University laboratories and small sensor makers need a manual contact mask aligner: a bench machine on which one operator loads a 3 inch wafer, aligns it by hand under a microscope, brings it against a photomask and exposes its resist to ultraviolet light. Their wafers vary in thickness and are often slightly wedge-shaped, so the wafer must settle parallel to the mask without being measured.

No ultraviolet may reach the operator. Opening the lamp's housing must put the lamp out, and the mask must stay up if the power fails. The machine stands in a yellow-lit clean room at 21 °C. The customer provides 230 V, air at 5 bar, nitrogen at 2 bar, vacuum below 150 mbar, and a supply for a 200 W mercury arc lamp 128 mm long.

We plan 100 machines a year at a factory cost below €15,000. Our shop mills, turns, grinds and assembles small batches. Suppliers offer castings, sheet metal, mouldings, gears, coatings, optics, electronics and pneumatics.

| Need | Target or limit |
|---|---|
| Wafer | 76.2 mm across, 0.3 to 4 mm thick |
| Mask | 101.6 mm square, 2.3 mm thick |
| Finest printed line | 2 µm |
| Alignment travel | at least 5 mm in x and y, 25° in rotation |
| Alignment setting | to 1 µm by hand |
| Gap while aligning | from 0 to at least 0.12 mm |
| Alignment marks | up to 45 mm apart on the wafer's centre line |
| Light across the wafer | even within 10% |
| Output | 15 wafers an hour |
| Space in use, all travels | 700 wide, 850 deep, 550 mm high |
| Mass without lamp supply | 75 kg |
| Careless hand | 50 N on any hand control, no damage |
| Lamp housing outside | 65 °C |

The designer's answer:

**What two microns ask for**

Lines of 2 µm need the wafer flat against the mask, and it must not shift sideways between the last look and the exposure. So the wafer rises on a guide without play, finds its own tilt, and is locked in it. Forces in normal use are small, about 25 N to lift the chuck, so play and heat matter more than strength. Only a 50 N blunder by the operator, multiplied by the cam, is large.

**Where the lamp goes**

The simplest light path stands upright over the wafer. Mine runs 338 mm from the arc to the turning mirror and 72 mm down to the front lens, 410 mm in all. Upright, the arc would stand at 175 + 410 = 585 mm, above the 550 mm limit before its housing is added. So the lamp lies behind and a 45° mirror turns the light down.

The stage stands at front left on a steel plate, with a hollow iron column behind it and the controls at right. The plate is 400 x 420 x 18 mm and weighs 24 kg. A 30 mm plate would add 16 kg and bring the machine to 81 kg, over the limit.

**Six millimetres up, without a sideways step**

An air cylinder could lift the chuck, but it needs a valve and damping, and its end stop would have to repeat to a micron. A hand lever and cam cost less. The cam's radius over the beam grows from 11.29 to 17.35 mm, a lift of 6.06 mm through a 1:1 beam with 55 mm arms. A dwell about the shaft's axis then keeps the ram still, so the lever's exact end position doesn't matter.

A plain bush 31 mm long with 0.01 mm of clearance would let the wafer, 58 mm above its middle, wander by 0.01 x 58/31 = 0.019 mm either way. The 12 mm ram therefore rolls in a ball cage with 0.01 mm of preload.

Wafer thickness is set by a wedge under the beam's fulcrum. Its screw moves 0.5 mm a turn, the slope is 0.15 and the beam doubles the rise: 0.15 mm a turn, 4.8 mm in all.

The alignment gap comes from an M16 x 2 screw in the beam's eye. With the beam tilted and the wafer up, a separate lever turns it through about 27°, which lowers the ram by 27/360 x 2 = 0.15 mm. That lever pivots on the stage housing and is stopped there, so the beam feels only the 9 N or so that turn the screw.

**Finding parallel and keeping it**

A ball-and-cup head would need a lapped spherical pair. I use three 4 mm pins on a ring bladder at 2 bar. The wafer meets the mask, the pins sink by different amounts, and the two faces lie parallel.

Air at 5 bar then drives a 7 mm piston against each pin with 38.5 mm² x 0.5 = 19 N, wedging it into a 60° vee. With a friction of 0.13 at nose and both flanks, each pin holds 3 x 19.25 x 0.13 = 7.5 N, so three hold 22 N. Nitrogen at about 20 mbar under the wafer, for hard contact, pushes back with 4,560 mm² x 0.002 = 9 N. Switches lock the pins only on the cam's dwell.

**A turn that the fingers can feel**

At 0.5 mm a turn, an ordinary micrometer moves 1 µm in 0.7°, too little to set by hand. The bought differential heads give 1 mm a turn coarse and 0.05 mm fine, so 1 µm is 7°. They push two plates on crossed roller ways, against springs. Rotation has a 24° coarse swing on a friction ring, and a micrometer that moves ±4.7 mm at 91 mm, which adds ±3°.

**Two instruments over one wafer**

Microscope and exposure lens both want the place above the mask. Swinging the microscope aside by hand costs time on every wafer. Instead it rides on the mirror house, and both run forward 70 mm on one dovetail. At 5 bar a 20 mm cylinder would push with 314 mm² x 0.5 = 157 N, and it drives the eyepieces at the operator's face. The pistons that lock the pins share its air and need those 5 bar, so the cylinder's rear port, which drives the house forward, has a small regulator of its own, reached through the column's hatch. It is set to the lowest pressure that moves the house, still to be found. Air flows back through it freely, and a 0.5 mm orifice at the valve slows the return.

One button lifts the microscope, runs the house forward, opens the shutter for the set time and returns everything. The house runs forward only while the button is held: a relay takes over once the front end switch has closed, and a button let go sooner sends the house back. Each exposure needs a fresh press.

The lift guards the objectives: at the bottom of the focus travel the 20x ends at 171 mm, only 1 mm above the mask rails and the mask holder's rim.

A light tube from the lamp wall enters the mirror house. At full stroke it still reaches 12 mm past the house's rear face, with a ring gap of 0.5 mm.

The operator scans with a rod through two balls 87 mm apart. The middle of its handle hangs 176 mm below the lower ball, so the hand moves twice as far as the microscope. Air brakes hold the place found.

**When lamp, pump or power stops**

The lamp house opens on hinges. A door switch and a 75 °C cut-out lie in the lamp supply's interlock loop. If the fan fails, the housing can pass 65 °C before that opens, so the cut-out must act earlier, yet not in normal running; tests with the fan on and off must set its place and temperature. The 30 m³/h fan would warm its air by 200 W / 10 W/K = 20 K at free flow; the light baffles will raise that. The mask's vacuum valve is open without current, and a check valve holds the vacuum if the pump stops.

**What a hundred a year allows**

Die-casting tools would not pay back at this number. Only four hollow pieces are cast, all in sand: column and stage housing in iron, mirror house and gauge case in aluminium. A solid block for the column would weigh 28 kg, most of it to be cut away. Its cored inside takes 1.5° of draft both ways from the parting.

Plates, carriages and arms are milled from aluminium or steel plate, which needs no tooling. Round pieces are turned, with bore and seat in one set-up where they must run true. Levers, covers and panels of thin sheet are laser cut. The chuck is one piece of aluminium, hard anodised and lapped on both faces; the mask holder is ground stainless steel.

The cost aim also settles what we buy: roller ways, micrometers, the rotary bearing, ball cage, cylinders, valves, gauges, lenses, prisms, objectives, timer and power supply.

**From the base plate upward**

Wedge, beam and gap screw go onto the base plate first, then the stage housing and column, each on a round and a diamond dowel. The stage is stacked from the ways up to the mask holder. Controls follow, then the column top with way, mirror house and lamp wall, and the lamp house. The lens cell's skirt is stuck on after the way's front wiper, which has to pass under the bare cell. Manipulator and microscope come next, then lid, gauge case and chuck.

**Check against the brief**

- Wafer: met. The lowered chuck leaves 4.7 mm under a 2.3 mm mask; the holder's opening is 78 mm. The wedge's 4.8 mm covers the 4 - 0.3 = 3.7 mm between thickest and thinnest.
- Wedge-shaped wafers: to be tested. The buyer must name the steepest wedge, and the pins' sink has to be worked out for it.
- Mask: met, in a nest 102.3 mm square.
- 2 µm lines: to be tested.
- Travel: met, 6 mm in x and y, 30° in rotation.
- Setting to 1 µm: to be tested.
- Gap: met, 0 to 0.15 mm.
- Marks: met, 50 mm along the centre line.
- Even light: to be tested; I estimate 6% over the wafer.
- Output: to be tested.
- Space: met, about 600 x 750 x 477 mm with every slide at its worst end.
- Mass: met, 65 kg.
- 50 N blunder: not met at the contact lever, the rest to be tested. Pins stop the contact lever itself, so the cam is spared; they take 50 x 50/16 = 156 N. But with the wedge set for a thinner wafer, the cam's 3.35 mm throw puts at least 50 x 50/3.35 = 746 N on the mask before friction, and more toward the dwell. The lift needs a preloaded spring that yields before the glass breaks; its load has to be worked out.
- Lamp housing: not met if the fan fails, as the cut-out may open too late; in normal running to be tested, I estimate 55 °C.
- Light leaks, lamp interlock and mask hold: to be tested on the first machine. The bare lens cell would leave 3 mm open above the mask rails, and 4 mm above the mask holder, whose top lies 1 mm lower. A black skirt 2.5 mm high under the cell and a soft black rim 1 mm high on the holder leave 4 - 2.5 - 1 = 0.5 mm. They overlap by 3.5 mm, so only light within 8° of level passes straight through, and the lamp's comes down nearly upright.
- Clean room: not shown. The brief gives no class; I must ask for it, then count the particles from fan, ways and exhaust air.
- Cost: not costed, so the €15,000 isn't shown; parts and shop hours must be priced before release. The hand drives, bought units and few castings serve it.

Three weak spots remain. The mirror house overhangs the rear of the wafer, so the microscope sees only 5 mm behind the centre line; marks must lie on or before it. The shutter's solenoid is counted on for 0.02 N m, which is high for its size; the blade needs about 0.007, and the supplier's curve must confirm it. The adjustable stop of the gap lever holds by friction alone, and may slip at its lowest settings; it needs a serrated seat under its screw.

The model below still lacks three changes, the lift's preloaded spring, the earlier cut-out and the stop's serrated seat, and I won't release it until all are in.

design.py (build123d, millimetres) builds the pieces and their assembly, and ends with product, the parts list, where each made piece names the folder of its shop programs. Its other words: bodies: what moves as one, the first standing still; joins: how the copies of a body hold; joints: a tree, each at 0 in the pose drawn; stops: copies that meet at the end of a range; loops: pins that close a linkage; couples: gears, screws, belts and cables; followers: pushed along until they touch; springs: their two ends; order: each copy with the way it comes from, and how far; show: about six seconds of the product at work; along: threaded on before the wire is fixed; pushed: stays until it is moved on; bends: pressed aside as the other moves; yearly: how many are made in a year; spec: the ratings, loads, sizes and flows of such a product; drives: what moves each axis; tools: tool points with their payload; harnesses: wires and cables with their ends, holds and runs, cut to length. Part 1 of 10:

FILE: design.py
"""Manual contact mask aligner for 3 inch wafers, with a 200 W lamp house."""

import math

from build123d import *


# The origin is on the bench, under the wafer axis. Pairs are (from, to) along an axis.

# Base
PLATE_X, PLATE_Y = (-70, 330), (-75, 345)
FOOT_D, FOOT_H = 50, 17
BASE = 35  # top of the base plate
FEET = [(x, y) for x in (-25, 285) for y in (-37, 307)]
PLAY = 0.05  # running clearance of ways and slides
DOWEL_D, DOWEL_SEAT = 4, 3.98  # a dowel's sliding hole and its press seat
PULL_DOWEL_D, PULL_DOWEL_SEAT, PULL_DOWEL_L = 5, 4.98, 20  # drawn by their M3 thread, they free the stage housing and the column top
DIAMOND_LAND, DIAMOND_PLAY = 0.8, 0.03  # a diamond dowel lets the distance of a pair's holes stray by 0.06 either way

# Column
COLUMN_HALF, COLUMN_Y, COLUMN_WALL = 70, (77, 345), 10
COLUMN_TOP = (138, 148)
COLUMN_PARTING, COLUMN_DRAFT, COLUMN_PAD_Y, COLUMN_PAD_Z = 86, 1.5, (83.5, 137), 55  # its inside stays as cast, but for the pad
HATCH_HALF, HATCH_Z, HATCH_LAP, HATCH_T = 40, (52, 122), 12, 2  # in the rear wall, for the throttle, regulator and switches
DUCT_AT, DUCT_D = (230, 85), 36  # way for hoses and wires into the control housing
MASK_PORT_AT, LAMP_SOCKET_AT, HEAD_SOCKET_AT = (24, 43), (260, 60), (260, 100)  # y, z on the left wall
TOP_PORTS = [(55.5, 263), (-55.5, 200), (-55.5, 232)]  # air for the two brakes and the lift
LEAD_PLUG_AT = (-44, 120, 41)  # joins the separation switch's lead to the column's loom

# Control housing
CHEEK_X, CHEEK_T = (70, 319), 8
HOUSING_Y, LID = (97, 345), (118, 120)
PANEL_LEAN, PANEL_T, PANEL_H = 20, 3, 87
PANEL_X = (CHEEK_X[0] + CHEEK_T / 2 + 0.2, CHEEK_X[1] + CHEEK_T / 2 - 0.2)
REAR_PANEL_Y, LID_GAP = (340, 342), 0.3  # the lid seats on the cheeks, clear of this panel
TIMER_AT, TIMER_SIDE, TIMER_CUT = (274, 44), 72, 68  # DIN 43700 case 72 x 72
TIMER_SCALE = (-60, 300)  # start and sweep
BUTTONS_AT = [(216, 20), (112, 44), (144, 44), (176, 44)]  # exposure, power, soft contact, mask vacuum
TOGGLE_AT, PILOT_AT, SLIDE_PORT_AT = (217, 44), (217, 67), (86, 30)
REAR_PORTS = [(x, 102) for x in (100, 125, 150, 175)]  # air, bladder air, nitrogen, vacuum
INLET_AT, PANEL_EARTH_AT = (285, 88), (310, 65)
SUPPLY_AT, CHASSIS_T = (274, 240), 3
BOARD_AT, BOARD_SIZE, BOARD_HOLES, STANDOFF_H = (153, 290), (140, 80), (130, 70), 10
BOARD_T = 1.6
BOARD_SOCKETS = {"J1": (62, 22), "J2": (51, -12), "J3": (63, -10), "J4": (-63, -12), "J5": (-53, 20), "J6": (-53, -22), "J7": (-63, 17),
                 "J8": (41, -8)}
MANIFOLD_AT, MANIFOLD_SIZE = (156, 185), (148, 24, 26)
VALVE_X = [16 * k for k in range(-4, 5)]  # six on air, one on nitrogen, two on vacuum
GALLERY_Z, OUTLET_Z, VALVE_H = 7, 17, 25
HOSE_RAIL_AT, HOSE_RAIL_D, HOSE_EYE_X, HOSE_D = (282, 108), 8, (110, 158, 184), 4

# Terminals of the bought units
BUTTON_LUGS, PILOT_LUGS = [(x, 0, -32) for x in (-5, 0, 5)], [(x, 0, -25) for x in (-2, 2)]
TOGGLE_CASE, TOGGLE_LUGS = (8, 13, 10), (-4.7, 0, 4.7)
TIMER_TERMINALS = [(7.5 * (k - 2.5), 22, -55) for k in range(6)]  # Z1 and Z2 for the range, A1, A2, 15 and 16
INLET_TABS = [(0, y, -28) for y in (12, 0, -12)]  # L, N and PE
SUPPLY_TERMINALS = [(42, 9.5 * k, 16) for k in range(-2, 3)]  # L, N, earth, minus and plus
VALVE_PINS = [(x, -4.5, VALVE_H + 3) for x in (-2.5, 2.5)]
THUMB_LUGS = [(x, 0, -14) for x in (-1.5, 1.5)]
THERMOSTAT_TABS = [(x, 0, 16) for x in (-5, 5)]
SWITCH_LUGS = {"COM": -8, "NO": 0.8, "NC": 8}
PLUG_NOSE = [(0, 1.2), (8.8, 1.2), (8.8, 7), (12, 7), (12, 2.5), (15, 2.5), (15, 11), (12, 11)]  # M12 x 1 with its knurled nut
MOUNT_SIDE, MOUNT_H, SMALL_GROMMET_D = 13, 4, 4
CLIP_BORE, CLIP_T, CLIP_REACH = 2.5, 0.8, 7

# Stage
STAGE_HALF = (70, 75)
STAGE_ROOM = (62, 65)
DECK = (74, 80)
SEAM, COLLAR_TOP = 126, 148
WINDOW_HALF, WINDOW_SILL = 32, 104
LEVER_COVER_HALF, LEVER_COVER_Z, LEVER_COVER_T, LEVER_COVER_SCREW_AT = 73, (50, 67), 2, (68, 59.5)
SERVICE_Y, SERVICE_Z = (-45, 55), (53, 64.5)  # the window behind that cover
WAY_L, CAGE_L, WAY_H, WAY_PITCH, WAY_HOLE = 75, 63, 8, 25, 5.5  # crossed roller way, size 3
STAGE_WAYS, WAY_W, PRELOAD_T = 49, 9, 3
Y_PLATE, X_PLATE = (88, 94), (102, 108)
STAGE_TRAVEL, FINE_TRAVEL = 3, 0.25
COARSE_PITCH, FINE_PITCH = 1, 0.05
Y_MICROMETER_Z, X_MICROMETER_AT = 84, (-8, 98)
SPINDLE_REACH = 20  # from the wall's outside to the anvil
ANVIL_SIZE, ANVIL_SCREWS = (20, 8, 7.6), 6.5
Y_STOP_AT, X_STOP_AT = (28, -20), (-40, -16)
SPRING_SPAN, SPRING_OFFSET, SPRING_HEIGHT, THETA_SPRING_SPAN = 44, 35, 4, 28
HOOK_WINDOW, HOOK_WINDOW_W = (0, 14), 7  # each spring is drawn onto its second post through the plate above it
BEARING_D, BEARING_OD, BEARING_Z = 25, 41, (103.5, 111.5)
CAP_D, RING_TOP, CAP_FLANGE, CAP_NIP = 58, 112.5, (113.2, 115.2), 0.15
FINE_ARM = (116, 120)
THETA_ANGLE, THETA_REACH, THETA_SKEW, THETA_Z = 10, 91, 11, 118
THETA_BLOCK, THETA_TIP, THETA_PITCH = 6, 12, 0.5
THETA_SWING, THETA_TURNS, THETA_STOP_R, THETA_STOP = (-24, 0), 9.4, 35, 165
THETA_POST_R, THETA_POSTS = 48, (82, 116)
RAM_D, RAM, RAM_SPRING, RAM_COLLAR = 12, (71, 124.5), (77, 98), (16, 80.2)
GUIDE_BALL_D, GUIDE_PRELOAD, SLEEVE_FOOT, CAGE_Z = 2.5, 0.01, 85, (87.5, 112)  # the ram rolls in a preloaded ball cage
SLEEVE_BORE = RAM_D + 2 * GUIDE_BALL_D - GUIDE_PRELOAD
HEAD_D, HEAD_BASE_TOP, HEAD_TOP, HEAD_TURN = 54, 130, 139, 12
PIN_R, PIN_D, PIN_ANGLES, BRAKE_Z = 20, 4, (90, 210, 330), 134.5
PIN_PISTON_D, PIN_PISTON_L, PIN_PISTON_NOSE, PIN_PISTON_TAIL, PIN_SEAL_AT = 7, 12, 4, 13.2, 7
CENTRE_POST_D, BORE_PLUG_D, POST_SEAL, POST_Z = 9, 7.5, (12, 1), (128.2, 136.5)
PIN_FOOT_D, PIN_FOOT_T = 8, 1  # each foot covers 30 square millimetres of the bladder, which lifts it with 6 N
HOLD_DOWN_R, HOLD_DOWN_ANGLES, HOLD_DOWN_HOLE, HOLD_DOWN_Z, ANCHOR_L = 24, (60, 180, 300), 3.8, (131.6, 141.8), 8
CUP_POINT_D, PIN_CROWN = 2.4, 0.4  # the pins' round ends stand in cup-point screws
BLADDER_Z, BLADDER_D, BLADDER_GROOVE = 127.8, 4, 4.4
PORT_ANGLE, VACUUM_Z, SEAL_R, SEAL_D, SEAL_SEAT = 11, 133, 21, 7, 136.5
KEY_R, KEY_ANGLE, KEY_L, KEY_PUSH, KEY_PUSH_Z = 14.5, 252, 20, -110, 127.3  # a plunger holds the key on one flank of its slot
KEY_PUSH_FLAT = 24  # from the key to the flat in the rim on which the plunger's hole starts
LEVEL_PLATE, LEVEL_FLATS = (140, 143.6), 24.5
POSTS = [(x, y) for x in (-30, 30) for y in (-28, 28)]
TRAY_X, TRAY_HALF, TRAY_Z = (-55, 165), 38, (136, 144)
GROOVE_Z, GROOVE_DEPTH = (138.5, 141.5), 5
SLIDE_OUT, SLIDE_X, SLIDE_HALF, SLIDE_Z, SKIRT_Z = 116, (-48, 111), 56, (144.5, 152), 140
GIB_X = (-48, 40)
SLIDE_DETENT_AT, SLIDE_DETENT_DEPTH = (-44, 12), 0.25  # holds the slide home
GRIP_X, GRIP_Y, GRIP_TOP, GRIP_AXIS = (96, 111), (-8, 28), 166, (103.5, 159)
CHUCK_D, CHUCK_BODY_D, CHUCK_Z, CHUCK_TOP_D, CHUCK_RIM = 84, 70, (145, 154.5), 77, 154.2
CHUCK_RINGS, CHUCK_ROWS = (10, 20, 30), range(0, 360, 45)
CHUCK_BORE_D, CHUCK_BORE_Z = 3.3, 149  # four plugged cross bores join the vacuum holes
SEAT_GROOVE, RIM_HOLE_R, RIM_HOLE_D = (72.5, 78.5), 36.8, 1  # the slide's vacuum reaches the wafer's rim
FRAME_HALF, FRAME_TOP, LAND = 71, 157, 160.5
JACK_X, JACK_GAP = -66, 3  # a jack screw between two notches trims the frame
BRIDGE_X, BRIDGE_Z = (53, 73), (159.5, 169)
RAIL_T, RAIL_Z = 7, (150, 170)
CLAMP_X, CLAMP_Z, CLAMP_RAIL_X = (-53, 19), 155.5, (-73, 43)
HOLDER_X, HOLDER_TOP, HOLDER_PORT = (-82, 53), 169, (-16, 165)
FINGER_HOLE_X, FINGER_HOLE_D, FINGER_HOLE_DEPTH = -68, 16, 6
HOLDER_NOSE, HOLDER_TOE = (8, 6), 1.5  # lead the holder into its rails
NEST, NEST_DEPTH, OPENING_D = 102.3, 1, 78  # nest for a 4 inch mask
MASK_GROOVE_R = 44.5
WAFER_D = 76.2
DOVETAIL = math.tan(math.radians(30))  # all dovetails are 60 degrees

# Lift of the chuck: cam, beam, wedge and separation screw
BEAM_ARM, BEAM_Z, BEAM_HALF = 55, (50, 60), 6
FULCRUM_Z, FULCRUM_D, FULCRUM_L = 55, 6, 35
CAM_D, CAM_THROW, CAM_TRACK, SHAFT_D = 28, 3.35, (-6.5, 18), 10
CAM_LEAD, CAM_DWELL, RAM_LIFT = 36, 40, 6  # with the beam's tilt, the ram stands still from 150 degrees of the lever to 10 past its stop
SHAFT_Y, SHAFT_Z = 2 * BEAM_ARM, BEAM_Z[1] + CAM_D / 2 - CAM_THROW * math.cos(math.radians(CAM_LEAD))
SHAFT_FLATS = (13.5, COLUMN_HALF + 5)  # under the set screws of cam and lever
LEVER_L, LEVER_HALF, LEVER_STOP = 50, 6, 16
SWITCH_CAM_D, SWITCH_CAM_THROW = 22, 1.2
SWITCH_LOBE, SWITCH_RAMP = (-24, -4), 17  # the head is locked on the dwell, in the lever's last 8 degrees
WEDGE_SLOPE, WEDGE_FLOOR, WEDGE_HALF, WEDGE_NUT_Y = 0.15, 38, 14, (-47, -39)
THICKNESS_Z, THICKNESS_PITCH, THICKNESS_TURNS, SCALE_L = 55, 0.5, (-27, 5), 2.6
THICKNESS_COLLAR = -STAGE_HALF[1] - WEDGE_NUT_Y[0] - THICKNESS_TURNS[0] * THICKNESS_PITCH
# The separation lever turns on the housing. Pulled forward, its nose pushes the screw's arm off the stop on which a spring holds it.
SEPARATION_ANGLE, SEPARATION_SWING, SEPARATION_PIVOT, SEPARATION_PITCH = 203, 38, 42, 2
NOSE_L, NOSE_D, NOSE_FOOT, HUB_TAIL, PIVOT_D, PIVOT_L = 20, 8, 55, 13, 8, 14
ARM_SWING, ARM_FINGER, ARM_LUG = 30, 25, (20, -55)
SEPARATION_L, SEPARATION_Z, TIP_BALL_D = 110, (61, 63), 6
STOP_LINK_AT, STOP_LINK_ANGLE = (-67, 47), 49
SEPARATION_HALF, EAR_L, EAR_Y, EAR_SWITCH_R, EAR_STOP_R = 6, 42, (-4, 20), 22, 37  # an ear of the beam carries the arm's stop, switch and spring

# Mirror house and its way
STROKE = 70
WAY_Y, WAY_HALF, WAY_NECK, WAY_TOP = (80, 268), 35, 158, 170
SADDLE_Y, GIB_T, GIB_SCREW_Y, GIB_SCREW_Z = (155, 244), 3, (170, 195, 220), 164
TRACK_X, ROLLER_Y, ROLLER_D, ROLLER_W = 30, 176, 13, 5  # two sprung rollers take part of the microscope's weight
FORK_HALF, FORK_Z, FORK_SPRING_Y, FORK_SPRING_Z = (6, 17), (-4.5, 11.5), 12.5, (180, 198)
OIL_GROOVE_Y, OILER_X, OILER_Z = (200, 231), 24, 180
WIPER_HALF, WIPER_Z, WIPER_T, WIPER_PLATE_T, WIPER_SCREW_AT = 49, (159, 172.8), 3, 1, (43.5, 165.5)
LUG_HALF, LUG_Y, LUG_BOTTOM = 11, (162, 170), 117
CYLINDER_Y, CYLINDER_Z, BRACKET_T = 197, 123.5, 8.5
CYLINDER_BORE, CYLINDER_D, CYLINDER_L, CYLINDER_NOSE, DRIVE_ROD = 20, 27, STROKE + 62, (20, 13), (8, 39)
HOUSE_HALF, HOUSE_Y, HOUSE_Z, HOUSE_WALL = 51, (18, 250), (198, 306), 8  # at rest it leaves 25 for fingers before the lamp wall
RIDGE_Y, SLOPE, COVER_T = 110, 49, 4
BEAM_AXIS = 247  # height of the light path
LENS_PLATE_Z, CELL_D, CELL_H, CELL_SEAM, LENS_D = 194, 96, 21, 4, 82
LENS_SKIRT, MASK_RIM = (84, 94, 2.5), (87, 97, RAIL_Z[1] - HOLDER_TOP)  # inside, outside and height; 0.5 between them keeps the light in
SIDE_COVER_Y, SIDE_COVER_Z, SIDE_COVER_T = (129, 211), (170, 240), 9
TUBE_D, TUBE_SPIGOT, CONDENSER_D = 64, 56, 45
TUBE_L, TUBE_FLANGE_D, TUBE_FLANGE_T = 107, 88, 3  # the flange lies flush in the lamp wall
CONDENSER_FLAT, CONDENSER_SEAT, TUBE_END = 28.5, 24.55, 33  # the flat faces the arc, 34.5 from it

# Lamp house
LAMP_HALF, LAMP_WALL, LAMP_REAR, LAMP_TOP = 52, (275, 285), 393, 382
HOOD_T, HOOD_FRONT, LAMP_FLOOR, LAMP_PLATE_T = 2, 285.5, (152, 160), 8
ARC_Y, LAMP_L, LAMP_STEM, MIRROR_R = 338, 128, 42, 32
REFLECTOR_POST = (380, 386)
CLAMP_FLAT, CLAMP_FLOOR, INSULATOR_L, LAMP_CARRIER_T = 11, 8, 15, 6
CENTRING_AT = [(-15, -8), (15, -8), (0, 18)]  # three sprung screws centre and focus the arc from behind
HINGE_AT, HINGE_Z, HINGE_H = (-58.5, 280), (192, 290), 14
LATCH_X, LATCH_Z = (52, 71), (240, 283)
SHUTTER_AT, SHUTTER_Y, SHUTTER_SWING = (30, 46), 309, 45  # pivot from the light's axis
PORT_COVER_AT, PORT_COVER_D = (350, 273), 62
SHUTTER_DUCT = (19, 280, 178)  # the solenoid's wires enter the lamp wall here
SHUTTER_CLIP_AT = (41, 236)
BAFFLE_POSTS = [(x, y) for x in (-43, 43) for y in (312, 364)]
LIGHT_RIB_X, LIGHT_RIB_H = (46.5, 49), 4  # ribs on the wall lap the hood's edges
FLOOR_VENT_X, FLOOR_VENT_Y, FLOOR_VENT_W = (39, 45), (312, 365), 3.2  # too deep and narrow for the arc to shine through
FAN_Z, FAN_SIDE, FAN_T, FAN_HOLES, FAN_INLET, FAN_BAFFLE_T = 330, 60, 15, 25, 56, 1  # blows behind a light baffle
THERMOSTAT_AT, HOOD_EARTH_AT = (-28, 300), (33, 235)

# Manipulator
SCOPE_X, SCOPE_Y = -15, -10  # where the microscope stands over the wafer
SCAN_X, SCAN_Y = (-10, 40), (-35, 15)  # toward the rear, the objective stops 1 short of the mirror house, which overhangs the wafer
SCAN_HALF, SCAN_FRONT, SCAN_REAR = 47, 103, 181
SCAN_BASE, Y_CARRIAGE, X_CARRIAGE = (306, 314), (322, 338), (346, 368)
SCAN_WAYS, Y_WAYS_AT, X_WAYS_AT, SCAN_STOP_Y = 20, 153, 136, 141
SCAN_WAY_L, SCAN_CAGE_L = 100, 74  # the cage stays between the rails over the 50 of travel
SHOULDER_T, SHOULDER_H, PRELOAD_GAP, PRELOAD_Z = 4, 6.5, 0.2, 3.5  # one rail lies on a shoulder, set screws press the other
BRAKE_L, BRAKE_W, BRAKE_H, BRAKE_GAP = 78, (-10, 18), 13.5, 0.7
PISTON_X, PISTON_D, BRAKE_PORT_Z, BLADE_T = -20, 14, 9, 0.5
LEAD_IN_ANGLE, LEAD_IN_L, LEAD_IN_R = 18, 1.5, 0.3  # leads the piston's O-ring into its bore, ISO 3601-2
UPPER_ARM, LOWER_ARM = (362, 372), (314, 324)
UPPER_CUP, LOWER_CUP = (-193, 75), (-178, 75)
CUP_D, CUP_H, CUP_SPIGOT, CUP_THREAD, BALL_D, BALL_AT = 34, 22, 32, 28, 22, 14
ROD_D, ROD_L, HANDLE_D, HANDLE_L = 8, 226, 26, 75
ROD_WALL, ROD_SLOT = 1.5, (3, 12)
HANDLE_BUTTONS = (42, 60)

# Microscope, from its own optical axis
BODY_HALF, BODY_Y, BODY_Z = 22.5, (-30, 32), (251, 360)
CHIN = [(-131, 372, 4.5), (-131, 348), (-93, 311), (-30, 301, 4.5)]  # its inside corners are rounded
BODY_COVER_T, BODY_COVER_Z, BODY_ROOM = 2.5, 285, 14
FOLD_LEG, FOLD_MIRROR = 20, (18, 22, 4)  # the light runs round two sides of a triangle, and leaves upright along the head's axis
SEAT_LEDGE, SEAT_SCREW_Y, SEAT_SCREW_Z = 1, (0, -86), 325
LIGHT_Z, LIGHT_BORE = 263, 18
APEX_Z, TURRET_TILT, TURRET_DROP, SHOULDER, TURRET_D = 286, 18, 46, 65, 72
RMS_D, RMS_PITCH = 20.32, 0.706  # objective thread, 0.8 inch x 36
POWERS, OBJECTIVE_L, EXTENDER_L = ("20x", "5x", "10x"), (29, 15, 19), 15  # 45 parfocal, on extension rings
OBJECTIVE_LENS_D = 8
DETENT_R = 28
LIFT, LIFT_AT, LIFT_LUG = 10, 12, (348, 355)
LIFT_BORE, LIFT_SIDE, LIFT_HOLES, LIFT_ROD_D = 16, 29, 10, 8
LIFT_BAR_Y, LIFT_PLATE_Y, LIFT_TOP = 27, (32.5, 37.5), 386
BOX_HALF, BOX_Y, BOX_Z = 24, (39, 82), (290, 413)
FOCUS_HALF, FOCUS_BACK, FOCUS_Z, FOCUS = 15, 46, (292, 428), (-6, 17)  # at its lowest, the 20x stays 1 above the mask holder's rim
FOCUS_STOP_AT = [(54, 311), (54, 391)]
FILM, SCOPE_GIB_T, GIB_SEAT = 0.004, 2.5, 0.6  # a gib in the left flank of both dovetails is set down to the film of grease
FOCUS_GIB_Z, FOCUS_GIB_AT = (292, BOX_Z[1]), (42.5, (306, 336, 366, 396))
LIFT_HALF, LIFT_GIB_Z, LIFT_GIB_AT = 9, (272, BODY_Z[1]), (29.4, (289, 321, 353))  # its screws lie under the body's cover
KNOB_AT = (66, 352)
HUB_L, KNOB_D, KNOB_L = 12, 40, 16
NECK_L, BARREL_L, CAP_L, COLLAR_DROP = 86, 82, 22, 3
BULB_HOLDER_D, BULB_BOOT_D = 16, 5.6
TUBE_LENS_Z = 277
ADAPTER_HOLES = (21.5, (299, 404))  # x and z in the front of the focus box

# Binocular head, from the middle of its face: y up the face, z toward the eyes
# Two slides carry the eye tubes on guide rods; a rocker makes them move alike, and a wave washer holds the setting.
HEAD_AT, HEAD_RISE, HEAD_HALF, HEAD_SEAT = (-165.5, 407.5), 30, 70, -42
HEAD_V, HEAD_SLOPE, HEAD_SHOULDER, HEAD_HEEL = (-24.5, 31.5), 18, -39, (1, -51)
EYE_X, EYE_TRAVEL, EYE_TUBE_L = 33, (-5.5, 4.5), 32  # 55 to 75 between the eyes
EYE_SCALE_Y, EYE_SCALE_STEP = (24, 28.5), 2.5
BAND_HALF, BAND_WAIST, BAND_L, BAND_T, BAND_GAP = 17, 12.5, 39, 1, 0.2
FLANGE_HALF, FLANGE_T, FLANGE_BOSS_D, FLANGE_BOSS_H = (21, 22), 3.5, 37, 8
FLANGE_SCREW_AT = (12, 18)
EYE_THREAD, EYE_PITCH, EYE_DEPTH = 27, 1, 7.5
WEB_HALF, HEAD_FLOOR, HEAD_WALL = 2.5, -33, 1.9
GUIDE_ROD_D, GUIDE_ROD_FITS, GUIDE_ROD_L, GUIDE_ROD_AT = 6, (5.96, 6.02), 76, (19, -17)
DIVIDER_SIDE, PRISM_SIDE, PRISM_Z = 16, 18, -21
PRISM_GAP, PRISM_RELIEF = 0.15, 6.5
FLANGE_FLOAT, FLANGE_WASHER = 0.5, (2.2, 5, 0.3)  # each flange is shifted under its screws to collimate the head
ROCKER_W, ROCKER_T, ROCKER_RECESS = 5, 1, 1.3
ROCKER_PIN_AT, ROCKER_HOLE, ROCKER_SLOT = (10.5, 13.5), 2.2, (14.2, 20.3)
EYE_DRAG_AT, RETAINER_L = (12.5, -26), 2.5

# Focus drive
# Coarse: the knobs' shaft takes the worm round by two dog pins, 2.8 mm a turn. Fine: turned back, the pins part,
# a plunger holds the worm by a notch of its collar, and a fine thread on the shaft pushes it along like a rack, 0.45 mm a turn.
MODULE, PINION_TEETH, WHEEL_TEETH, BACKLASH = 1, 18, 20, 0.08
TOOTH_PITCH = math.pi * MODULE
WORM_D, WORM_X, WORM_HALF, WORM_COLLAR = 16, -7, 6, (10, 15.5)
WORM_TIP_D, LEAD_ANGLE = WORM_D + 2 * MODULE, math.degrees(math.atan(MODULE / WORM_D))
FINE_THREAD, FINE_FOCUS_PITCH, SHAFT_COLLAR = 10, 0.5, 11.8
DOG_D, DOG_L, DOG_R, DOG_OUT, DOG_ANGLE = 2, 6, 7, 2.5, 16.5
HUB_D, HUB_SPIGOT = 22, 8
WORM_NOTCHES, NOTCH_D, NOTCH_R, NOTCH_DROP = range(30, 331, 20), 2, 9.5, 0.36
WHEEL_Z, WHEEL_Y, WHEEL_SEAT, WHEEL_FLOOR = KNOB_AT[1] - (WORM_D + MODULE * WHEEL_TEETH) / 2, (62, 70), 10, 71
PINION_Y, AXLE_L, PINION_PLAY = (47, 56), 20, 0.1  # play at each end
RACK_LINE, RACK_TAIL, RACK_BACK, RACK_FOOT, RACK_CHANNEL = WORM_X + MODULE * PINION_TEETH / 2, 8, 11.5, 310, (0.5, 14.2)
RACK_Z = (FOCUS_STOP_AT[0][1] + 2 - FOCUS[0], FOCUS_STOP_AT[1][1] - 2 - FOCUS[1])
RACK_GAPS = [WHEEL_Z + k * TOOTH_PITCH for k in range(-7, 12)]

# Pneumatic box
CASE_AT, CASE_YAW, CASE_LEAN = (182, 180), -7, 2
CASE_W, CASE_H, CASE_D, CASE_R = 222, 153, 106, 14
CASE_WALL, CASE_DRAFT, BACK_T, REBATE_WALL = 4, 1, 8, 2.5
RUNNER_HALF, RUNNER_H, RUNNER_SLOPE, RUNNER_END = 7, 2, 30, 23
DIAL_X, GAUGE_Y, REGULATOR_Y, AIR_TOGGLE_X = (-70, -12, 46), 32, -25, 83
CASE_FEET_X, CASE_FEET = 86, [(-32, 15, 8), (-89, 12, 6)]  # depth, diameter, height
CASE_PORTS = [(-90, 45), (-55, 45), (-20, 45), (0, -45), (25, -45)]  # three lines out, air and nitrogen in

# Standard parts
PITCH = {2: 0.4, 3: 0.5, 4: 0.7, 5: 0.8, 6: 1, 8: 1.25, 10: 1.5}
CLEARANCE = {2: 2.4, 3: 3.4, 4: 4.5, 5: 5.5, 6: 6.6}
CAP_HEAD = {2: 3.8, 3: 5.5, 4: 7, 5: 8.5, 6: 10}
COUNTERBORE = {2: 4.5, 3: 6, 4: 8, 5: 9.5, 6: 11}
SUNK_HEAD = 2.24  # ISO 10642, times the thread
KEY = {2: 1.5, 3: 2.5, 4: 3, 5: 4, 6: 5, 10: 8}
SCREW_KINDS = {"Cap": "ISO4762", "Countersunk": "ISO10642", "Button": "ISO7380", "Set": "ISO4026"}
SWITCH_T, SWITCH_HOLES, SWITCH_HINGE, SWITCH_WORKS = 6.4, 4.75, (-8.6, 7.6), 9.3
SWITCH_FLATS = [COLUMN_HALF - COLUMN_WALL - (k + 0.5) * SWITCH_T for k in (0, 1)]  # on the contact shaft, they time the switch cams
LEAF_FREE, LEAF_PRESSED = 9.5, 6.5
PLUNGER_BALL_D, PLUNGER_OUT = 2.5, 0.5
SMALL_TAIL = 2  # a barb for 3 mm hose
TOGGLE_THROW, BARB_L, LUG_T, WASHER_T, LID_WASHER_T = 26, 10, 0.8, 0.5, 0.4

LEFT, RIGHT, FRONT, REAR, DOWN, UP = (-1, 0, 0), (1, 0, 0), (0, -1, 0), (0, 1, 0), (0, 0, -1), (0, 0, 1)
CUT, KEEP = Mode.SUBTRACT, Mode.INTERSECT


# Features


def both(half):
    return (-half, half)


def mid(span):
    return (span[0] + span[1]) / 2


def tan(degrees):
    return math.tan(math.radians(degrees))


def polar(r, degrees):
    return (r * math.cos(math.radians(degrees)), r * math.sin(math.radians(degrees)))


def aim(at, way=UP, across=None):
    """A place whose z axis points the given way."""
    return Location(Plane(origin=at, z_dir=way, x_dir=across or (REAR if way in (LEFT, RIGHT) else RIGHT)))


def point(place, x=0, y=0, z=0):
    return [round(v, 4) for v in (place * Pos(x, y, z)).position]


def heading(place, way=UP):
    return [round(v, 6) for v in (place * Pos(*way)).position - place.position]


def section_plane(axis, at):
    """Sections along X are drawn in (y, z), along Y in (x, z), along Z in (x, y)."""
    return {"X": Plane.YZ.offset(at), "Y": Plane.XZ.offset(-at), "Z": Plane.XY.offset(at)}[axis]


def outline(corners, mode=Mode.ADD):
    """A polygon in the open sketch; a third number rounds that corner."""
    with BuildSketch() as shape:
        with BuildLine():
            Polyline(*[tuple(c[:2]) for c in corners], close=True)
        make_face()
        for u, v, radius in [c for c in corners if len(c) == 3 and c[2]]:
            fillet(shape.vertices().sort_by_distance((u, v, 0))[0], radius)
    add(shape.sketch, mode=mode)


def prism(axis, corners, span, mode=Mode.ADD):
    with BuildSketch(section_plane(axis, min(span))) as section:
        outline(corners)
    extrude(section.sketch, amount=abs(span[1] - span[0]), dir={"X": RIGHT, "Y": REAR, "Z": UP}[axis], mode=mode)


def block(x, y, z, mode=Mode.ADD, r=0, axis="Z"):
    """A block or pocket, its corners along the axis rounded by r."""
    u, v, span = {"X": (y, z, x), "Y": (x, z, y), "Z": (x, y, z)}[axis]
    prism(axis, [(u[0], v[0], r), (u[1], v[0], r), (u[1], v[1], r), (u[0], v[1], r)], span, mode)


def boss(d, span, *places, mode=Mode.ADD):
    """A cylinder along the z axis of each place."""
    with Locations(*[p * Pos(0, 0, mid(span)) for p in places or [Location()]]):
        Cylinder(d / 2, abs(span[1] - span[0]), mode=mode)


def bore(d, span, *places):
    boss(d, span, *places, mode=CUT)


def drilled(d, depth, *places):
    """A hole into each place that ends in the drill's point."""
    bore(d, (-depth, 0), *places)
    with Locations(*[place * Pos(0, 0, -depth) for place in places]):
        Cone(0, d / 2, d / 2 / tan(59), align=(Align.CENTER, Align.CENTER, Align.MAX), mode=CUT)


def slot(width, start, end, z):
    """A milled slot with round ends, between two centres."""
    run = Vector(*end) - Vector(*start)
    with BuildSketch(Plane.XY.offset(z[0])) as section:
        with Locations(Vector(*start) + run / 2):
            SlotCenterToCenter(run.length, width, rotation=math.degrees(math.atan2(run.Y, run.X)))
    extrude(section.sketch, amount=z[1] - z[0], mode=CUT)


def turned(*profile, mode=Mode.ADD):
    """A profile of (diameter, z), revolved about Z."""
    with BuildSketch(Plane.XZ) as section:
        outline([(c[0] / 2, *c[1:]) for c in profile])
    revolve(section.sketch, Axis.Z, mode=mode)


def stud(d, pitch, tip, shoulder):
    """The profile of a male thread, from its chamfered tip to the relief under its shoulder."""
    step, root = math.copysign(pitch, shoulder - tip), d - 1.4 * pitch
    return [(root, tip), (d, tip + 0.7 * step), (d, shoulder - 2 * step), (root, shoulder - 2 * step), (root, shoulder)]


def hexagon(flats, span, mode=Mode.ADD):
    prism("Z", [polar(flats / math.sqrt(3), 60 * k) for k in range(6)], span, mode)


def flutes(d, span, count, width=0.8, depth=0.4):
    """Straight knurl or scale lines round a cylinder."""
    with Locations((0, 0, mid(span))):
        with PolarLocations(d / 2, count):
            Box(2 * depth, width, abs(span[1] - span[0]), mode=CUT)


def ticks(radii, z, count, start, sweep, width=0.4):
    """Scale lines engraved in a face."""
    with Locations((0, 0, z)):
        with PolarLocations(mid(radii), count, start, sweep, endpoint=sweep < 360):
            Box(radii[1] - radii[0], width, 0.4, mode=CUT)


class Batch:
    """The copies of a standard part that serve one purpose, with their seats; others names another part for a seat, by its index."""

    seats_of = {}

    def __init__(self, piece, seats, others=None):
        self.seats, self.copies = list(seats), []
        for k, seat in enumerate(self.seats):
            name = (others or {}).get(k, piece)
            Batch.seats_of.setdefault(name, []).append(seat)
            self.copies.append(f"{name}-{len(Batch.seats_of[name])}")


class Fixing(Batch):
    """A batch of screws. Each seat lies under a head, z outward; grip is the way from there to the thread, sunk the counterbore's depth."""

    sizes = {}

    def __init__(self, kind, d, length, seats, grip=0, sunk=0):
        self.kind, self.d, self.length, self.grip, self.sunk = kind, d, length, grip, sunk
        piece = f"{kind} screw M{d}x{length}"
        Fixing.sizes[piece] = f"{SCREW_KINDS[kind]} M{d}x{length}"
        super().__init__(piece, seats)

    def seen_from(self, place, count):
        return [place.inverse() * seat for seat in self.seats[:count]]


def clear(fixing, place=Location(), count=None):
    """Clearance holes for a fixing, in the piece that stands at the place."""
    seats = fixing.seen_from(place, count)
    bore(CLEARANCE[fixing.d], (-fixing.grip, 0), *seats)
    if fixing.kind == "Countersunk":
        head = SUNK_HEAD * fixing.d / 2
        with Locations(*seats):
            Cone(fixing.d / 2, head, head - fixing.d / 2, align=(Align.CENTER, Align.CENTER, Align.MAX), mode=CUT)
    elif fixing.sunk:
        bore(COUNTERBORE[fixing.d], (0, fixing.sunk), *seats)


def tapped(fixing, place=Location(), count=None, depth=None):
    """Tapped holes for a fixing, three pitches deeper than the screws unless a depth is given."""
    start = fixing.sunk if fixing.kind == "Set" else -fixing.grip
    end = start - depth if depth else -fixing.length - 3 * PITCH[fixing.d]
    bore(fixing.d, (end, start), *fixing.seen_from(place, count))


def dowelled(batch, z, d=DOWEL_D):
    """Reamed holes for upright dowels, between two heights."""
    bore(d, z, *[Pos(*point(seat)[:2]) for seat in batch.seats])


def dowel_pair(first, second, z, way=UP):
    """Seats of a round and a diamond dowel, their x along the line between them."""
    return [aim((*at, z), way, tuple(Vector(*second) - Vector(*first))) for at in (first, second)]


def grid(xs, ys, zs, way=UP, place=Location()):
    """Seats at every combination of the coordinates, their heads toward the given way."""
    xs, ys, zs = (v if isinstance(v, (tuple, list)) else [v] for v in (xs, ys, zs))
    return [place * aim((x, y, z), way) for x in xs for y in ys for z in zs]


def circle(r, angles, z, way=UP, place=Location()):
    return [place * aim((*polar(r, a), z), way) for a in angles]


def radial(r, angle, z):
    return Rot(0, 0, angle) * aim((r, 0, z), RIGHT)


# Places of modules and of repeated pieces

PANEL = Pos(0, HOUSING_Y[0] + 2, BASE + 1.1) * Rot(90 - PANEL_LEAN, 0, 0)
REAR_PANEL = aim((0, REAR_PANEL_Y[0], 0), FRONT)
TIMER, TOGGLE, PILOT = (PANEL * Pos(*at) for at in (TIMER_AT, TOGGLE_AT, PILOT_AT))
THROWN = Pos(0, 0, 3) * Rot(-TOGGLE_THROW / 2, 0, 0)  # a toggle's lever in its bush
BUTTONS = [PANEL * Pos(*at) for at in BUTTONS_AT]
BULKHEADS = [PANEL * Pos(*SLIDE_PORT_AT), *[aim((x, REAR_PANEL_Y[1], z), REAR) for x, z in REAR_PORTS]]
INLET = aim((INLET_AT[0], REAR_PANEL_Y[1], INLET_AT[1]), REAR, UP)
CHASSIS = Pos(*SUPPLY_AT, BASE) * Rot(0, 0, 90)
SUPPLY = CHASSIS * Pos(0, 0, CHASSIS_T)
BOARD_POSTS = grid(both(BOARD_HOLES[0] / 2), both(BOARD_HOLES[1] / 2), BASE, place=Pos(*BOARD_AT))
MANIFOLD = Pos(*MANIFOLD_AT, BASE)
HOSE_RAIL = aim((0, *HOSE_RAIL_AT), RIGHT)
HOSE_EYES = grid(HOSE_EYE_X, *HOSE_RAIL_AT, FRONT)
VALVES = grid(VALVE_X, 0, MANIFOLD_SIZE[2])
MANIFOLD_PORTS = grid(VALVE_X, MANIFOLD_SIZE[1] / 2, OUTLET_Z, REAR) + grid(VALVE_X[5:], MANIFOLD_SIZE[1] / 2, GALLERY_Z, REAR)
BLEED_PORT = aim((VALVE_X[6], -MANIFOLD_SIZE[1] / 2, OUTLET_Z), FRONT)
GALLERIES = [aim((side * MANIFOLD_SIZE[0] / 2, 0, GALLERY_Z), (side, 0, 0)) for side in (-1, 1)]

Y_MICROMETER = aim((0, -STAGE_HALF[1], Y_MICROMETER_Z), FRONT)
X_MICROMETER = aim((STAGE_HALF[0], *X_MICROMETER_AT), RIGHT)
Y_WAYS = [Rot(0, 0, a) * Pos(0, STAGE_WAYS, DECK[1]) for a in (90, 270)]
X_WAYS = [Rot(0, 0, a) * Pos(0, STAGE_WAYS, Y_PLATE[1]) for a in (0, 180)]
PRELOAD_BAR = aim((0, STAGE_WAYS + WAY_W, Y_PLATE[1]), REAR, LEFT)
ANVIL_IN = SPINDLE_REACH + ANVIL_SIZE[1] / 2
ANVILS = [Pos(0, ANVIL_IN - STAGE_HALF[1], Y_PLATE[0]), Pos(STAGE_HALF[0] - ANVIL_IN, X_MICROMETER_AT[0], X_PLATE[0]) * Rot(0, 0, 90)]
THETA = Rot(0, 0, THETA_ANGLE)
THETA_HEAD = Pos(0, -THETA_REACH, THETA_Z) * Rot(0, 0, THETA_SKEW)
THETA_MICROMETER = THETA * THETA_HEAD * aim((-THETA_BLOCK, 0, 0), LEFT)
SPRING_POSTS = [
    aim((-SPRING_OFFSET, -SPRING_SPAN / 2, DECK[1])), aim((-SPRING_OFFSET, SPRING_SPAN / 2, Y_PLATE[0]), DOWN),
    aim((SPRING_SPAN / 2, SPRING_OFFSET, Y_PLATE[1])), aim((-SPRING_SPAN / 2, SPRING_OFFSET, X_PLATE[0]), DOWN),
    *circle(THETA_POST_R, THETA_POSTS, FINE_ARM[1]),
]
HOOKS = [Vector(*point(post, z=SPRING_HEIGHT)) for post in SPRING_POSTS]
SPRINGS = [aim(tuple(a), tuple(b - a), UP) for a, b in zip(HOOKS[::2], HOOKS[1::2])]
HEAD = Rot(0, 0, HEAD_TURN)
HEAD_PORTS = [radial(HEAD_D / 2, 0, BLADDER_Z - 0.5), radial(HEAD_D / 2, PORT_ANGLE, BRAKE_Z), radial(HEAD_D / 2, -PORT_ANGLE, VACUUM_Z)]
PIN_PISTONS = [radial(PIN_R - PIN_D / 2, angle, BRAKE_Z) for angle in PIN_ANGLES]
PISTON_MOUTHS, NOSE_MOUTHS = ([radial(HEAD_D / 2, angle + across, BRAKE_Z) for angle in PIN_ANGLES] for across in (180, 0))
PIN_RELIEFS = circle(PIN_R + PIN_D / 2, PIN_ANGLES, 0)
HOLD_DOWNS = [Rot(0, 0, angle) * Pos(HOLD_DOWN_R, 0) * Rot(0, 0, 90) for angle in HOLD_DOWN_ANGLES]
ANCHOR_MOUTHS = [[radial(HEAD_D / 2, angle, z) for angle in HOLD_DOWN_ANGLES] for z in HOLD_DOWN_Z]
VACUUM_SEAL = HEAD * Pos(*polar(SEAL_R, -PORT_ANGLE), SEAL_SEAT)
KEY_PIN = Pos(*polar(KEY_R, KEY_ANGLE))
KEY_PLUNGER = KEY_PIN * radial(DOWEL_D / 2 + PLUNGER_OUT, KEY_ANGLE + KEY_PUSH, KEY_PUSH_Z)
SLIDE = Pos(SLIDE_OUT, 0, 0)
GIBS = [Pos(mid(GIB_X), 0, 0) * Rot(0, 0, a) for a in (0, 180)]
GRIP_VALVE, GRIP_PORT = (aim((GRIP_AXIS[0], y, GRIP_AXIS[1]), way) for y, way in zip(GRIP_Y, (FRONT, REAR)))
PIN_SEALS = [HEAD * piston * Pos(0, 0, -PIN_SEAL_AT) for piston in PIN_PISTONS]
GRIP_SEAL = SLIDE * Pos(GRIP_AXIS[0], 0, SLIDE_Z[1] + 0.4)
SLIDE_DETENT = aim((*SLIDE_DETENT_AT, SLIDE_Z[0] + SLIDE_DETENT_DEPTH - PLUNGER_OUT), DOWN)
RIM_HOLES = circle(RIM_HOLE_R, (0, 120, 240), 0)
CHUCK_MOUTHS = [radial(CHUCK_BODY_D / 2, angle, CHUCK_BORE_Z) for angle in CHUCK_ROWS]
CLAMPS = grid(CLAMP_X, -FRAME_HALF - RAIL_T, CLAMP_Z, FRONT)
MASK_PORT = aim((HOLDER_X[0], *HOLDER_PORT), LEFT)

SHAFT = aim((0, SHAFT_Y, SHAFT_Z), LEFT, UP)  # x up, y to the rear, z to the left
LEVER = SHAFT * Pos(0, 0, COLUMN_HALF + 0.2)
LEVER_STOPS = [SHAFT * Pos(-LEVER_HALF - 2, y, COLUMN_HALF) for y in both(LEVER_STOP)]
CAM_SWITCHES = [aim((COLUMN_WALL - COLUMN_HALF + k * SWITCH_T, SHAFT_Y + 6, SHAFT_Z + SWITCH_CAM_D / 2 + SWITCH_CAM_THROW + SWITCH_WORKS), RIGHT, FRONT)
                for k in (0, 1)]
SWITCH_CAMS = [SHAFT * Pos(0, 0, z) * Rot(0, 0, 180 * k) for k, z in enumerate(SWITCH_FLATS)]
THICKNESS = aim((0, -STAGE_HALF[1], THICKNESS_Z), FRONT)
THICKNESS_LINES = circle(11.3, range(6, 360, 24), 0)  # 10 micrometres a line
BEAM = Pos(0, BEAM_ARM, FULCRUM_Z)
SEPARATION = Rot(0, 0, SEPARATION_ANGLE) * Pos(SEPARATION_PIVOT, 0)
NOSE = Rot(0, 0, 180 + SEPARATION_SWING / 2) * Pos(NOSE_L, 0)
NOSE_AT = (SEPARATION * NOSE).position
ARM = Rot(0, 0, math.degrees(math.atan(NOSE_AT.Y / NOSE_AT.X) - math.asin(NOSE_D / NOSE_AT.length)))
STOP_LINK = aim((-STAGE_HALF[0], *STOP_LINK_AT), LEFT) * Rot(0, 0, -STOP_LINK_ANGLE)
STAGE_PORTS = [aim((-STAGE_HALF[0], *MASK_PORT_AT), LEFT), aim((-STAGE_ROOM[0], *MASK_PORT_AT), RIGHT)]
MASK_DUCT = aim((-36, STAGE_ROOM[1], MASK_PORT_AT[1] + 1), REAR)
IN_CONTACT = ARM * Rot(0, 0, ARM_SWING)
SEPARATION_SWITCH = IN_CONTACT * aim((EAR_SWITCH_R, SEPARATION_HALF + SWITCH_WORKS, BEAM_Z[1] + SWITCH_T), DOWN)
SEPARATION_STOP = IN_CONTACT * Pos(EAR_STOP_R, SEPARATION_HALF + DOWEL_D / 2, SEPARATION_Z[1] - 9.5)
ARM_POSTS = [IN_CONTACT * Pos(EAR_STOP_R, 0, SEPARATION_Z[0] - 2 * SPRING_HEIGHT), ARM * aim((*polar(*ARM_LUG), SEPARATION_Z[0]), DOWN)]
ARM_HOOKS = [Vector(*point(post, z=SPRING_HEIGHT)) for post in ARM_POSTS]
ARM_SPRING = aim(tuple(ARM_HOOKS[0]), tuple(ARM_HOOKS[1] - ARM_HOOKS[0]), UP) * Rot(0, 0, 90)

FORKS = grid(both(TRACK_X), ROLLER_Y, WAY_TOP + ROLLER_D / 2)
ROLLERS = [fork * aim((-ROLLER_W / 2, 0, 0), RIGHT) for fork in FORKS]

FORK_SPRINGS = grid(both(TRACK_X), [ROLLER_Y + y for y in both(FORK_SPRING_Y)], FORK_SPRING_Z[0])
OILERS = grid(both(OILER_X), SADDLE_Y[1], OILER_Z, REAR)
WIPERS = [aim((0, SADDLE_Y[0], 0), FRONT), aim((0, SADDLE_Y[1], 0), REAR, LEFT)]
CYLINDER = aim((0, CYLINDER_Y, CYLINDER_Z), FRONT, LEFT)
CYLINDER_PORTS = grid(0, CYLINDER_D / 2, (-8, 8 - CYLINDER_L), REAR)
END_SWITCHES = [aim((-LUG_HALF - SWITCH_WORKS, mid(LUG_Y) - 6, COLUMN_TOP[0]), DOWN, REAR),
                aim((LUG_HALF + SWITCH_WORKS, mid(LUG_Y) - STROKE + 6, COLUMN_TOP[0]), DOWN, FRONT)]
COLUMN_TOP_PORTS = [aim((*at, COLUMN_TOP[0]), DOWN) for at in TOP_PORTS] + [Pos(*at, COLUMN_TOP[1]) for at in TOP_PORTS[1:]]
LAMP_SOCKET, HEAD_SOCKET = (aim((-COLUMN_HALF, *at), LEFT) for at in (LAMP_SOCKET_AT, HEAD_SOCKET_AT))
PLUG_OUTLET = radial(20, 270, 17)
COVER = Pos(0, RIDGE_Y, HOUSE_Z[1]) * Rot(SLOPE, 0, 0)
MIRROR = Pos(0, STROKE, BEAM_AXIS) * Rot(45, 0, 0)
CELL = Pos(0, STROKE, LENS_PLATE_Z)
TUBE = aim((0, LAMP_WALL[0], BEAM_AXIS), REAR)
SOLENOID = aim((SHUTTER_AT[0], LAMP_WALL[1], BEAM_AXIS + SHUTTER_AT[1]), REAR, LEFT)
SHUTTER_CLIP = aim((SHUTTER_CLIP_AT[0], LAMP_WALL[1], SHUTTER_CLIP_AT[1]), REAR, LEFT)
ARC = Pos(0, ARC_Y, BEAM_AXIS)
LAMP_CLAMPS = [ARC * aim((0, 0, -side * (LAMP_L / 2 + CLAMP_FLOOR)), (0, 0, side)) for side in (1, -1)]
CLAMP_STUD = radial(CLAMP_FLAT, 90, CLAMP_FLOOR / 2)
LAMP_CARRIER = aim(point(LAMP_CLAMPS[0] * CLAMP_STUD, z=INSULATOR_L), FRONT)
CENTRING_SPRING = (LAMP_CARRIER.position.Y - REFLECTOR_POST[0], -LAMP_CARRIER_T)
REFLECTOR = aim((0, ARC_Y + MIRROR_R, BEAM_AXIS), FRONT)
HINGES = [Pos(*HINGE_AT, z) for z in HINGE_Z]
INTERLOCK = aim((30, LAMP_WALL[1] + SWITCH_WORKS, LAMP_FLOOR[1]), UP, LEFT)
POWER_SOCKET, INTERLOCK_SOCKET = aim((-35, LAMP_REAR, 185), REAR, UP), aim((35, LAMP_REAR, 185), REAR)
PORT_COVER = aim((LAMP_HALF, *PORT_COVER_AT), RIGHT)
BAFFLE_Z = LAMP_TOP - LAMP_PLATE_T - STANDOFF_H
FAN = aim((0, LAMP_REAR, FAN_Z), REAR)
FAN_BAFFLE = FAN * Pos(0, 0, -HOOD_T - STANDOFF_H - FAN_BAFFLE_T)
THERMOSTAT = Pos(*THERMOSTAT_AT, LAMP_FLOOR[1])

SCAN_Y_WAYS = [Pos(0, Y_WAYS_AT, SCAN_BASE[1]) * Rot(0, 0, a) * Pos(0, SCAN_WAYS) for a in (90, 270)]
SCAN_X_WAYS = [Pos(0, X_WAYS_AT, Y_CARRIAGE[1]) * Rot(0, 0, a) * Pos(0, SCAN_WAYS) for a in (0, 180)]
SCAN_Y_RUNNERS = [Pos(0, -mid(SCAN_Y)) * way for way in SCAN_Y_WAYS]
SCAN_X_RUNNERS = [Pos(-mid(SCAN_X), 0) * way for way in SCAN_X_WAYS]
BLADE_UP = (BRAKE_GAP + BLADE_T) / 2
CARRIAGE_HOLE, LEDGE_HOLE = aim((30, SCAN_FRONT, 325), FRONT), aim((76, 116, 316), RIGHT)
BRAKES = [Pos(SCAN_HALF + 11, SCAN_FRONT + BRAKE_L / 2, Y_CARRIAGE[0] - BLADE_UP) * Rot(0, 0, -90), Pos(0, SCAN_REAR + 10, X_CARRIAGE[0] - BLADE_UP)]
BLADES = [BRAKES[0] * Pos(PISTON_X + mid(SCAN_Y), 0, BLADE_UP), BRAKES[1] * Pos(PISTON_X - mid(SCAN_X), 0, BLADE_UP)]
BRAKE_PORT = aim((PISTON_X, BRAKE_W[1], BRAKE_PORT_Z), REAR, DOWN)
ELBOWS = [BRAKES[0] * BRAKE_PORT, BRAKES[1] * BRAKE_PORT * Rot(0, 0, 55), Pos(*TOP_PORTS[0], COLUMN_TOP[1]) * Rot(0, 0, -70)]
CUPS = [aim((*UPPER_CUP, UPPER_ARM[1])), aim((*LOWER_CUP, LOWER_ARM[0]), DOWN)]
PIVOTS = [Vector(*point(cup, z=BALL_AT)) for cup in CUPS]
ROD_LEAN = math.degrees(math.atan2(PIVOTS[0].X - PIVOTS[1].X, PIVOTS[0].Z - PIVOTS[1].Z))
ROD, LOWER_BALL = (Pos(pivot) * Rot(0, ROD_LEAN, 0) for pivot in PIVOTS)
HANDLE = ROD * Pos(0, 0, -ROD_L)
ROD_OUTLET = aim((0, 0, -50), REAR, UP)
THUMB_BUTTONS = grid(0, 2 - HANDLE_D / 2, [-z for z in HANDLE_BUTTONS], FRONT)

SCOPE = Pos(SCOPE_X, SCOPE_Y, 0)
BINOCULAR = Pos(0, *HEAD_AT) * Rot(90 - HEAD_RISE, 0, 0)
FACE = SCOPE * BINOCULAR
SIGHT = Pos(0, 0, HEAD_AT[1] + HEAD_AT[0] * tan(HEAD_RISE))  # the head's axis meets the objective's
FOLDS = [SIGHT * Pos(0, 0, FOLD_LEG) * Rot(-HEAD_RISE, 0, 0), SIGHT * Pos(0, *polar(FOLD_LEG, 180 - HEAD_RISE)) * Rot(180, 0, 0)]
HEAD_ROOF = Pos(0, HEAD_V[1]) * Rot(-90 - HEAD_SLOPE, 0, 0)
EYE_FLANGES = [FACE * Rot(0, 0, a) * Pos(EYE_X, 0) for a in (180, 0)]
EYE_TUBES = [flange * Pos(0, 0, FLANGE_BOSS_H) for flange in EYE_FLANGES]
GUIDE_RODS = grid(0, both(GUIDE_ROD_AT[0]), GUIDE_ROD_AT[1], RIGHT)
ROCKER_PINS = [Pos(k * ROCKER_PIN_AT[0], k * ROCKER_PIN_AT[1], -DOG_L) for k in (-1, 1, 0)]  # in both slides, and the pivot
ROCKER_ANGLE, *ROCKER_ENDS = (math.degrees(math.atan2(ROCKER_PIN_AT[1], ROCKER_PIN_AT[0] + way)) for way in (0, *reversed(EYE_TRAVEL)))
ROCKER = FACE * Pos(0, 0, PLAY - ROCKER_RECESS) * Rot(0, 0, ROCKER_ANGLE)
EYE_DRAG = aim((EYE_DRAG_AT[0], HEAD_V[0], EYE_DRAG_AT[1]), REAR)
TURRET = Pos(0, 0, APEX_Z) * Rot(-TURRET_TILT, 0, 0) * Pos(0, 0, -TURRET_DROP)
SOCKETS = [Rot(0, 0, a) * Pos(0, 0, TURRET_DROP) * Rot(TURRET_TILT, 0, 0) * Pos(0, 0, -SHOULDER) for a in (0, 270, 180, 90)]
NOSEPIECE = [SCOPE * TURRET * socket for socket in SOCKETS]
OBJECTIVES = [place * Pos(0, 0, -EXTENDER_L) for place in NOSEPIECE[:3]]
OBJECTIVE_LENSES = [place * Pos(0, 0, 1 - length) for place, length in zip(OBJECTIVES, OBJECTIVE_L)]
DETENT = TURRET * Pos(0, DETENT_R)
ILLUMINATOR = aim((-BODY_HALF, 0, LIGHT_Z), LEFT, UP)
BULB_LEAD = radial(16, 180, 15.5)
LAMP_CAP = SCOPE * ILLUMINATOR * Pos(0, 0, NECK_L + BARREL_L)
SPLITTER = aim((BODY_HALF, 0, LIGHT_Z), RIGHT)
FOCUS_SHAFT = aim((0, *KNOB_AT), RIGHT)
WORM = aim((WORM_X, *KNOB_AT), RIGHT, DOWN)
DOGS = [WORM * aim((DOG_R, 0, WORM_COLLAR[1])), WORM * aim((*polar(DOG_R, -DOG_ANGLE), SHAFT_COLLAR - WORM_X), DOWN)]
WORM_DRAG = WORM * radial(WORM_TIP_D / 2 + PLUNGER_OUT - NOTCH_DROP, 90, mid(WORM_COLLAR))
PINION = aim((WORM_X, 0, WHEEL_Z), REAR)
WHEEL, AXLE = (PINION * Pos(0, 0, y) for y in (mid(WHEEL_Y), WHEEL_FLOOR))
PLUNGERS = [SCOPE * DETENT, SCOPE * WORM_DRAG, KEY_PLUNGER, SLIDE_DETENT]
HUBS = [aim((side * BOX_HALF, *KNOB_AT), (side, 0, 0)) for side in (1, -1)]
KNOBS = [hub * Pos(0, 0, HUB_L + 0.6) for hub in HUBS]
LIFT_CYLINDER = Pos(0, LIFT_AT, BODY_Z[1])
LIFT_PORT = aim((-LIFT_SIDE / 2, 0, 21), LEFT)
LIFT_EYE = aim((-38.5, LIFT_PLATE_Y[1], 381), REAR)  # a grommet grips the switch's wires
LIFT_SWITCH = aim((-25, LIFT_PLATE_Y[0] - SWITCH_T, BODY_Z[1] + LIFT + SWITCH_WORKS), REAR)

CASE_FLARE = tan(CASE_DRAFT)
CASE_PADS = [aim((x, -CASE_H / 2 - RUNNER_H, z), FRONT) for z, d, h in CASE_FEET for x in both(CASE_FEET_X)]
CASE_TILTED = Rot(0, 0, CASE_YAW) * Rot(90 - CASE_LEAN, 0, 0) * Pos(0, CASE_H / 2)
CASE = Pos(*CASE_AT, LID[1] - point(CASE_TILTED * CASE_PADS[0], z=CASE_FEET[0][2])[2]) * CASE_TILTED
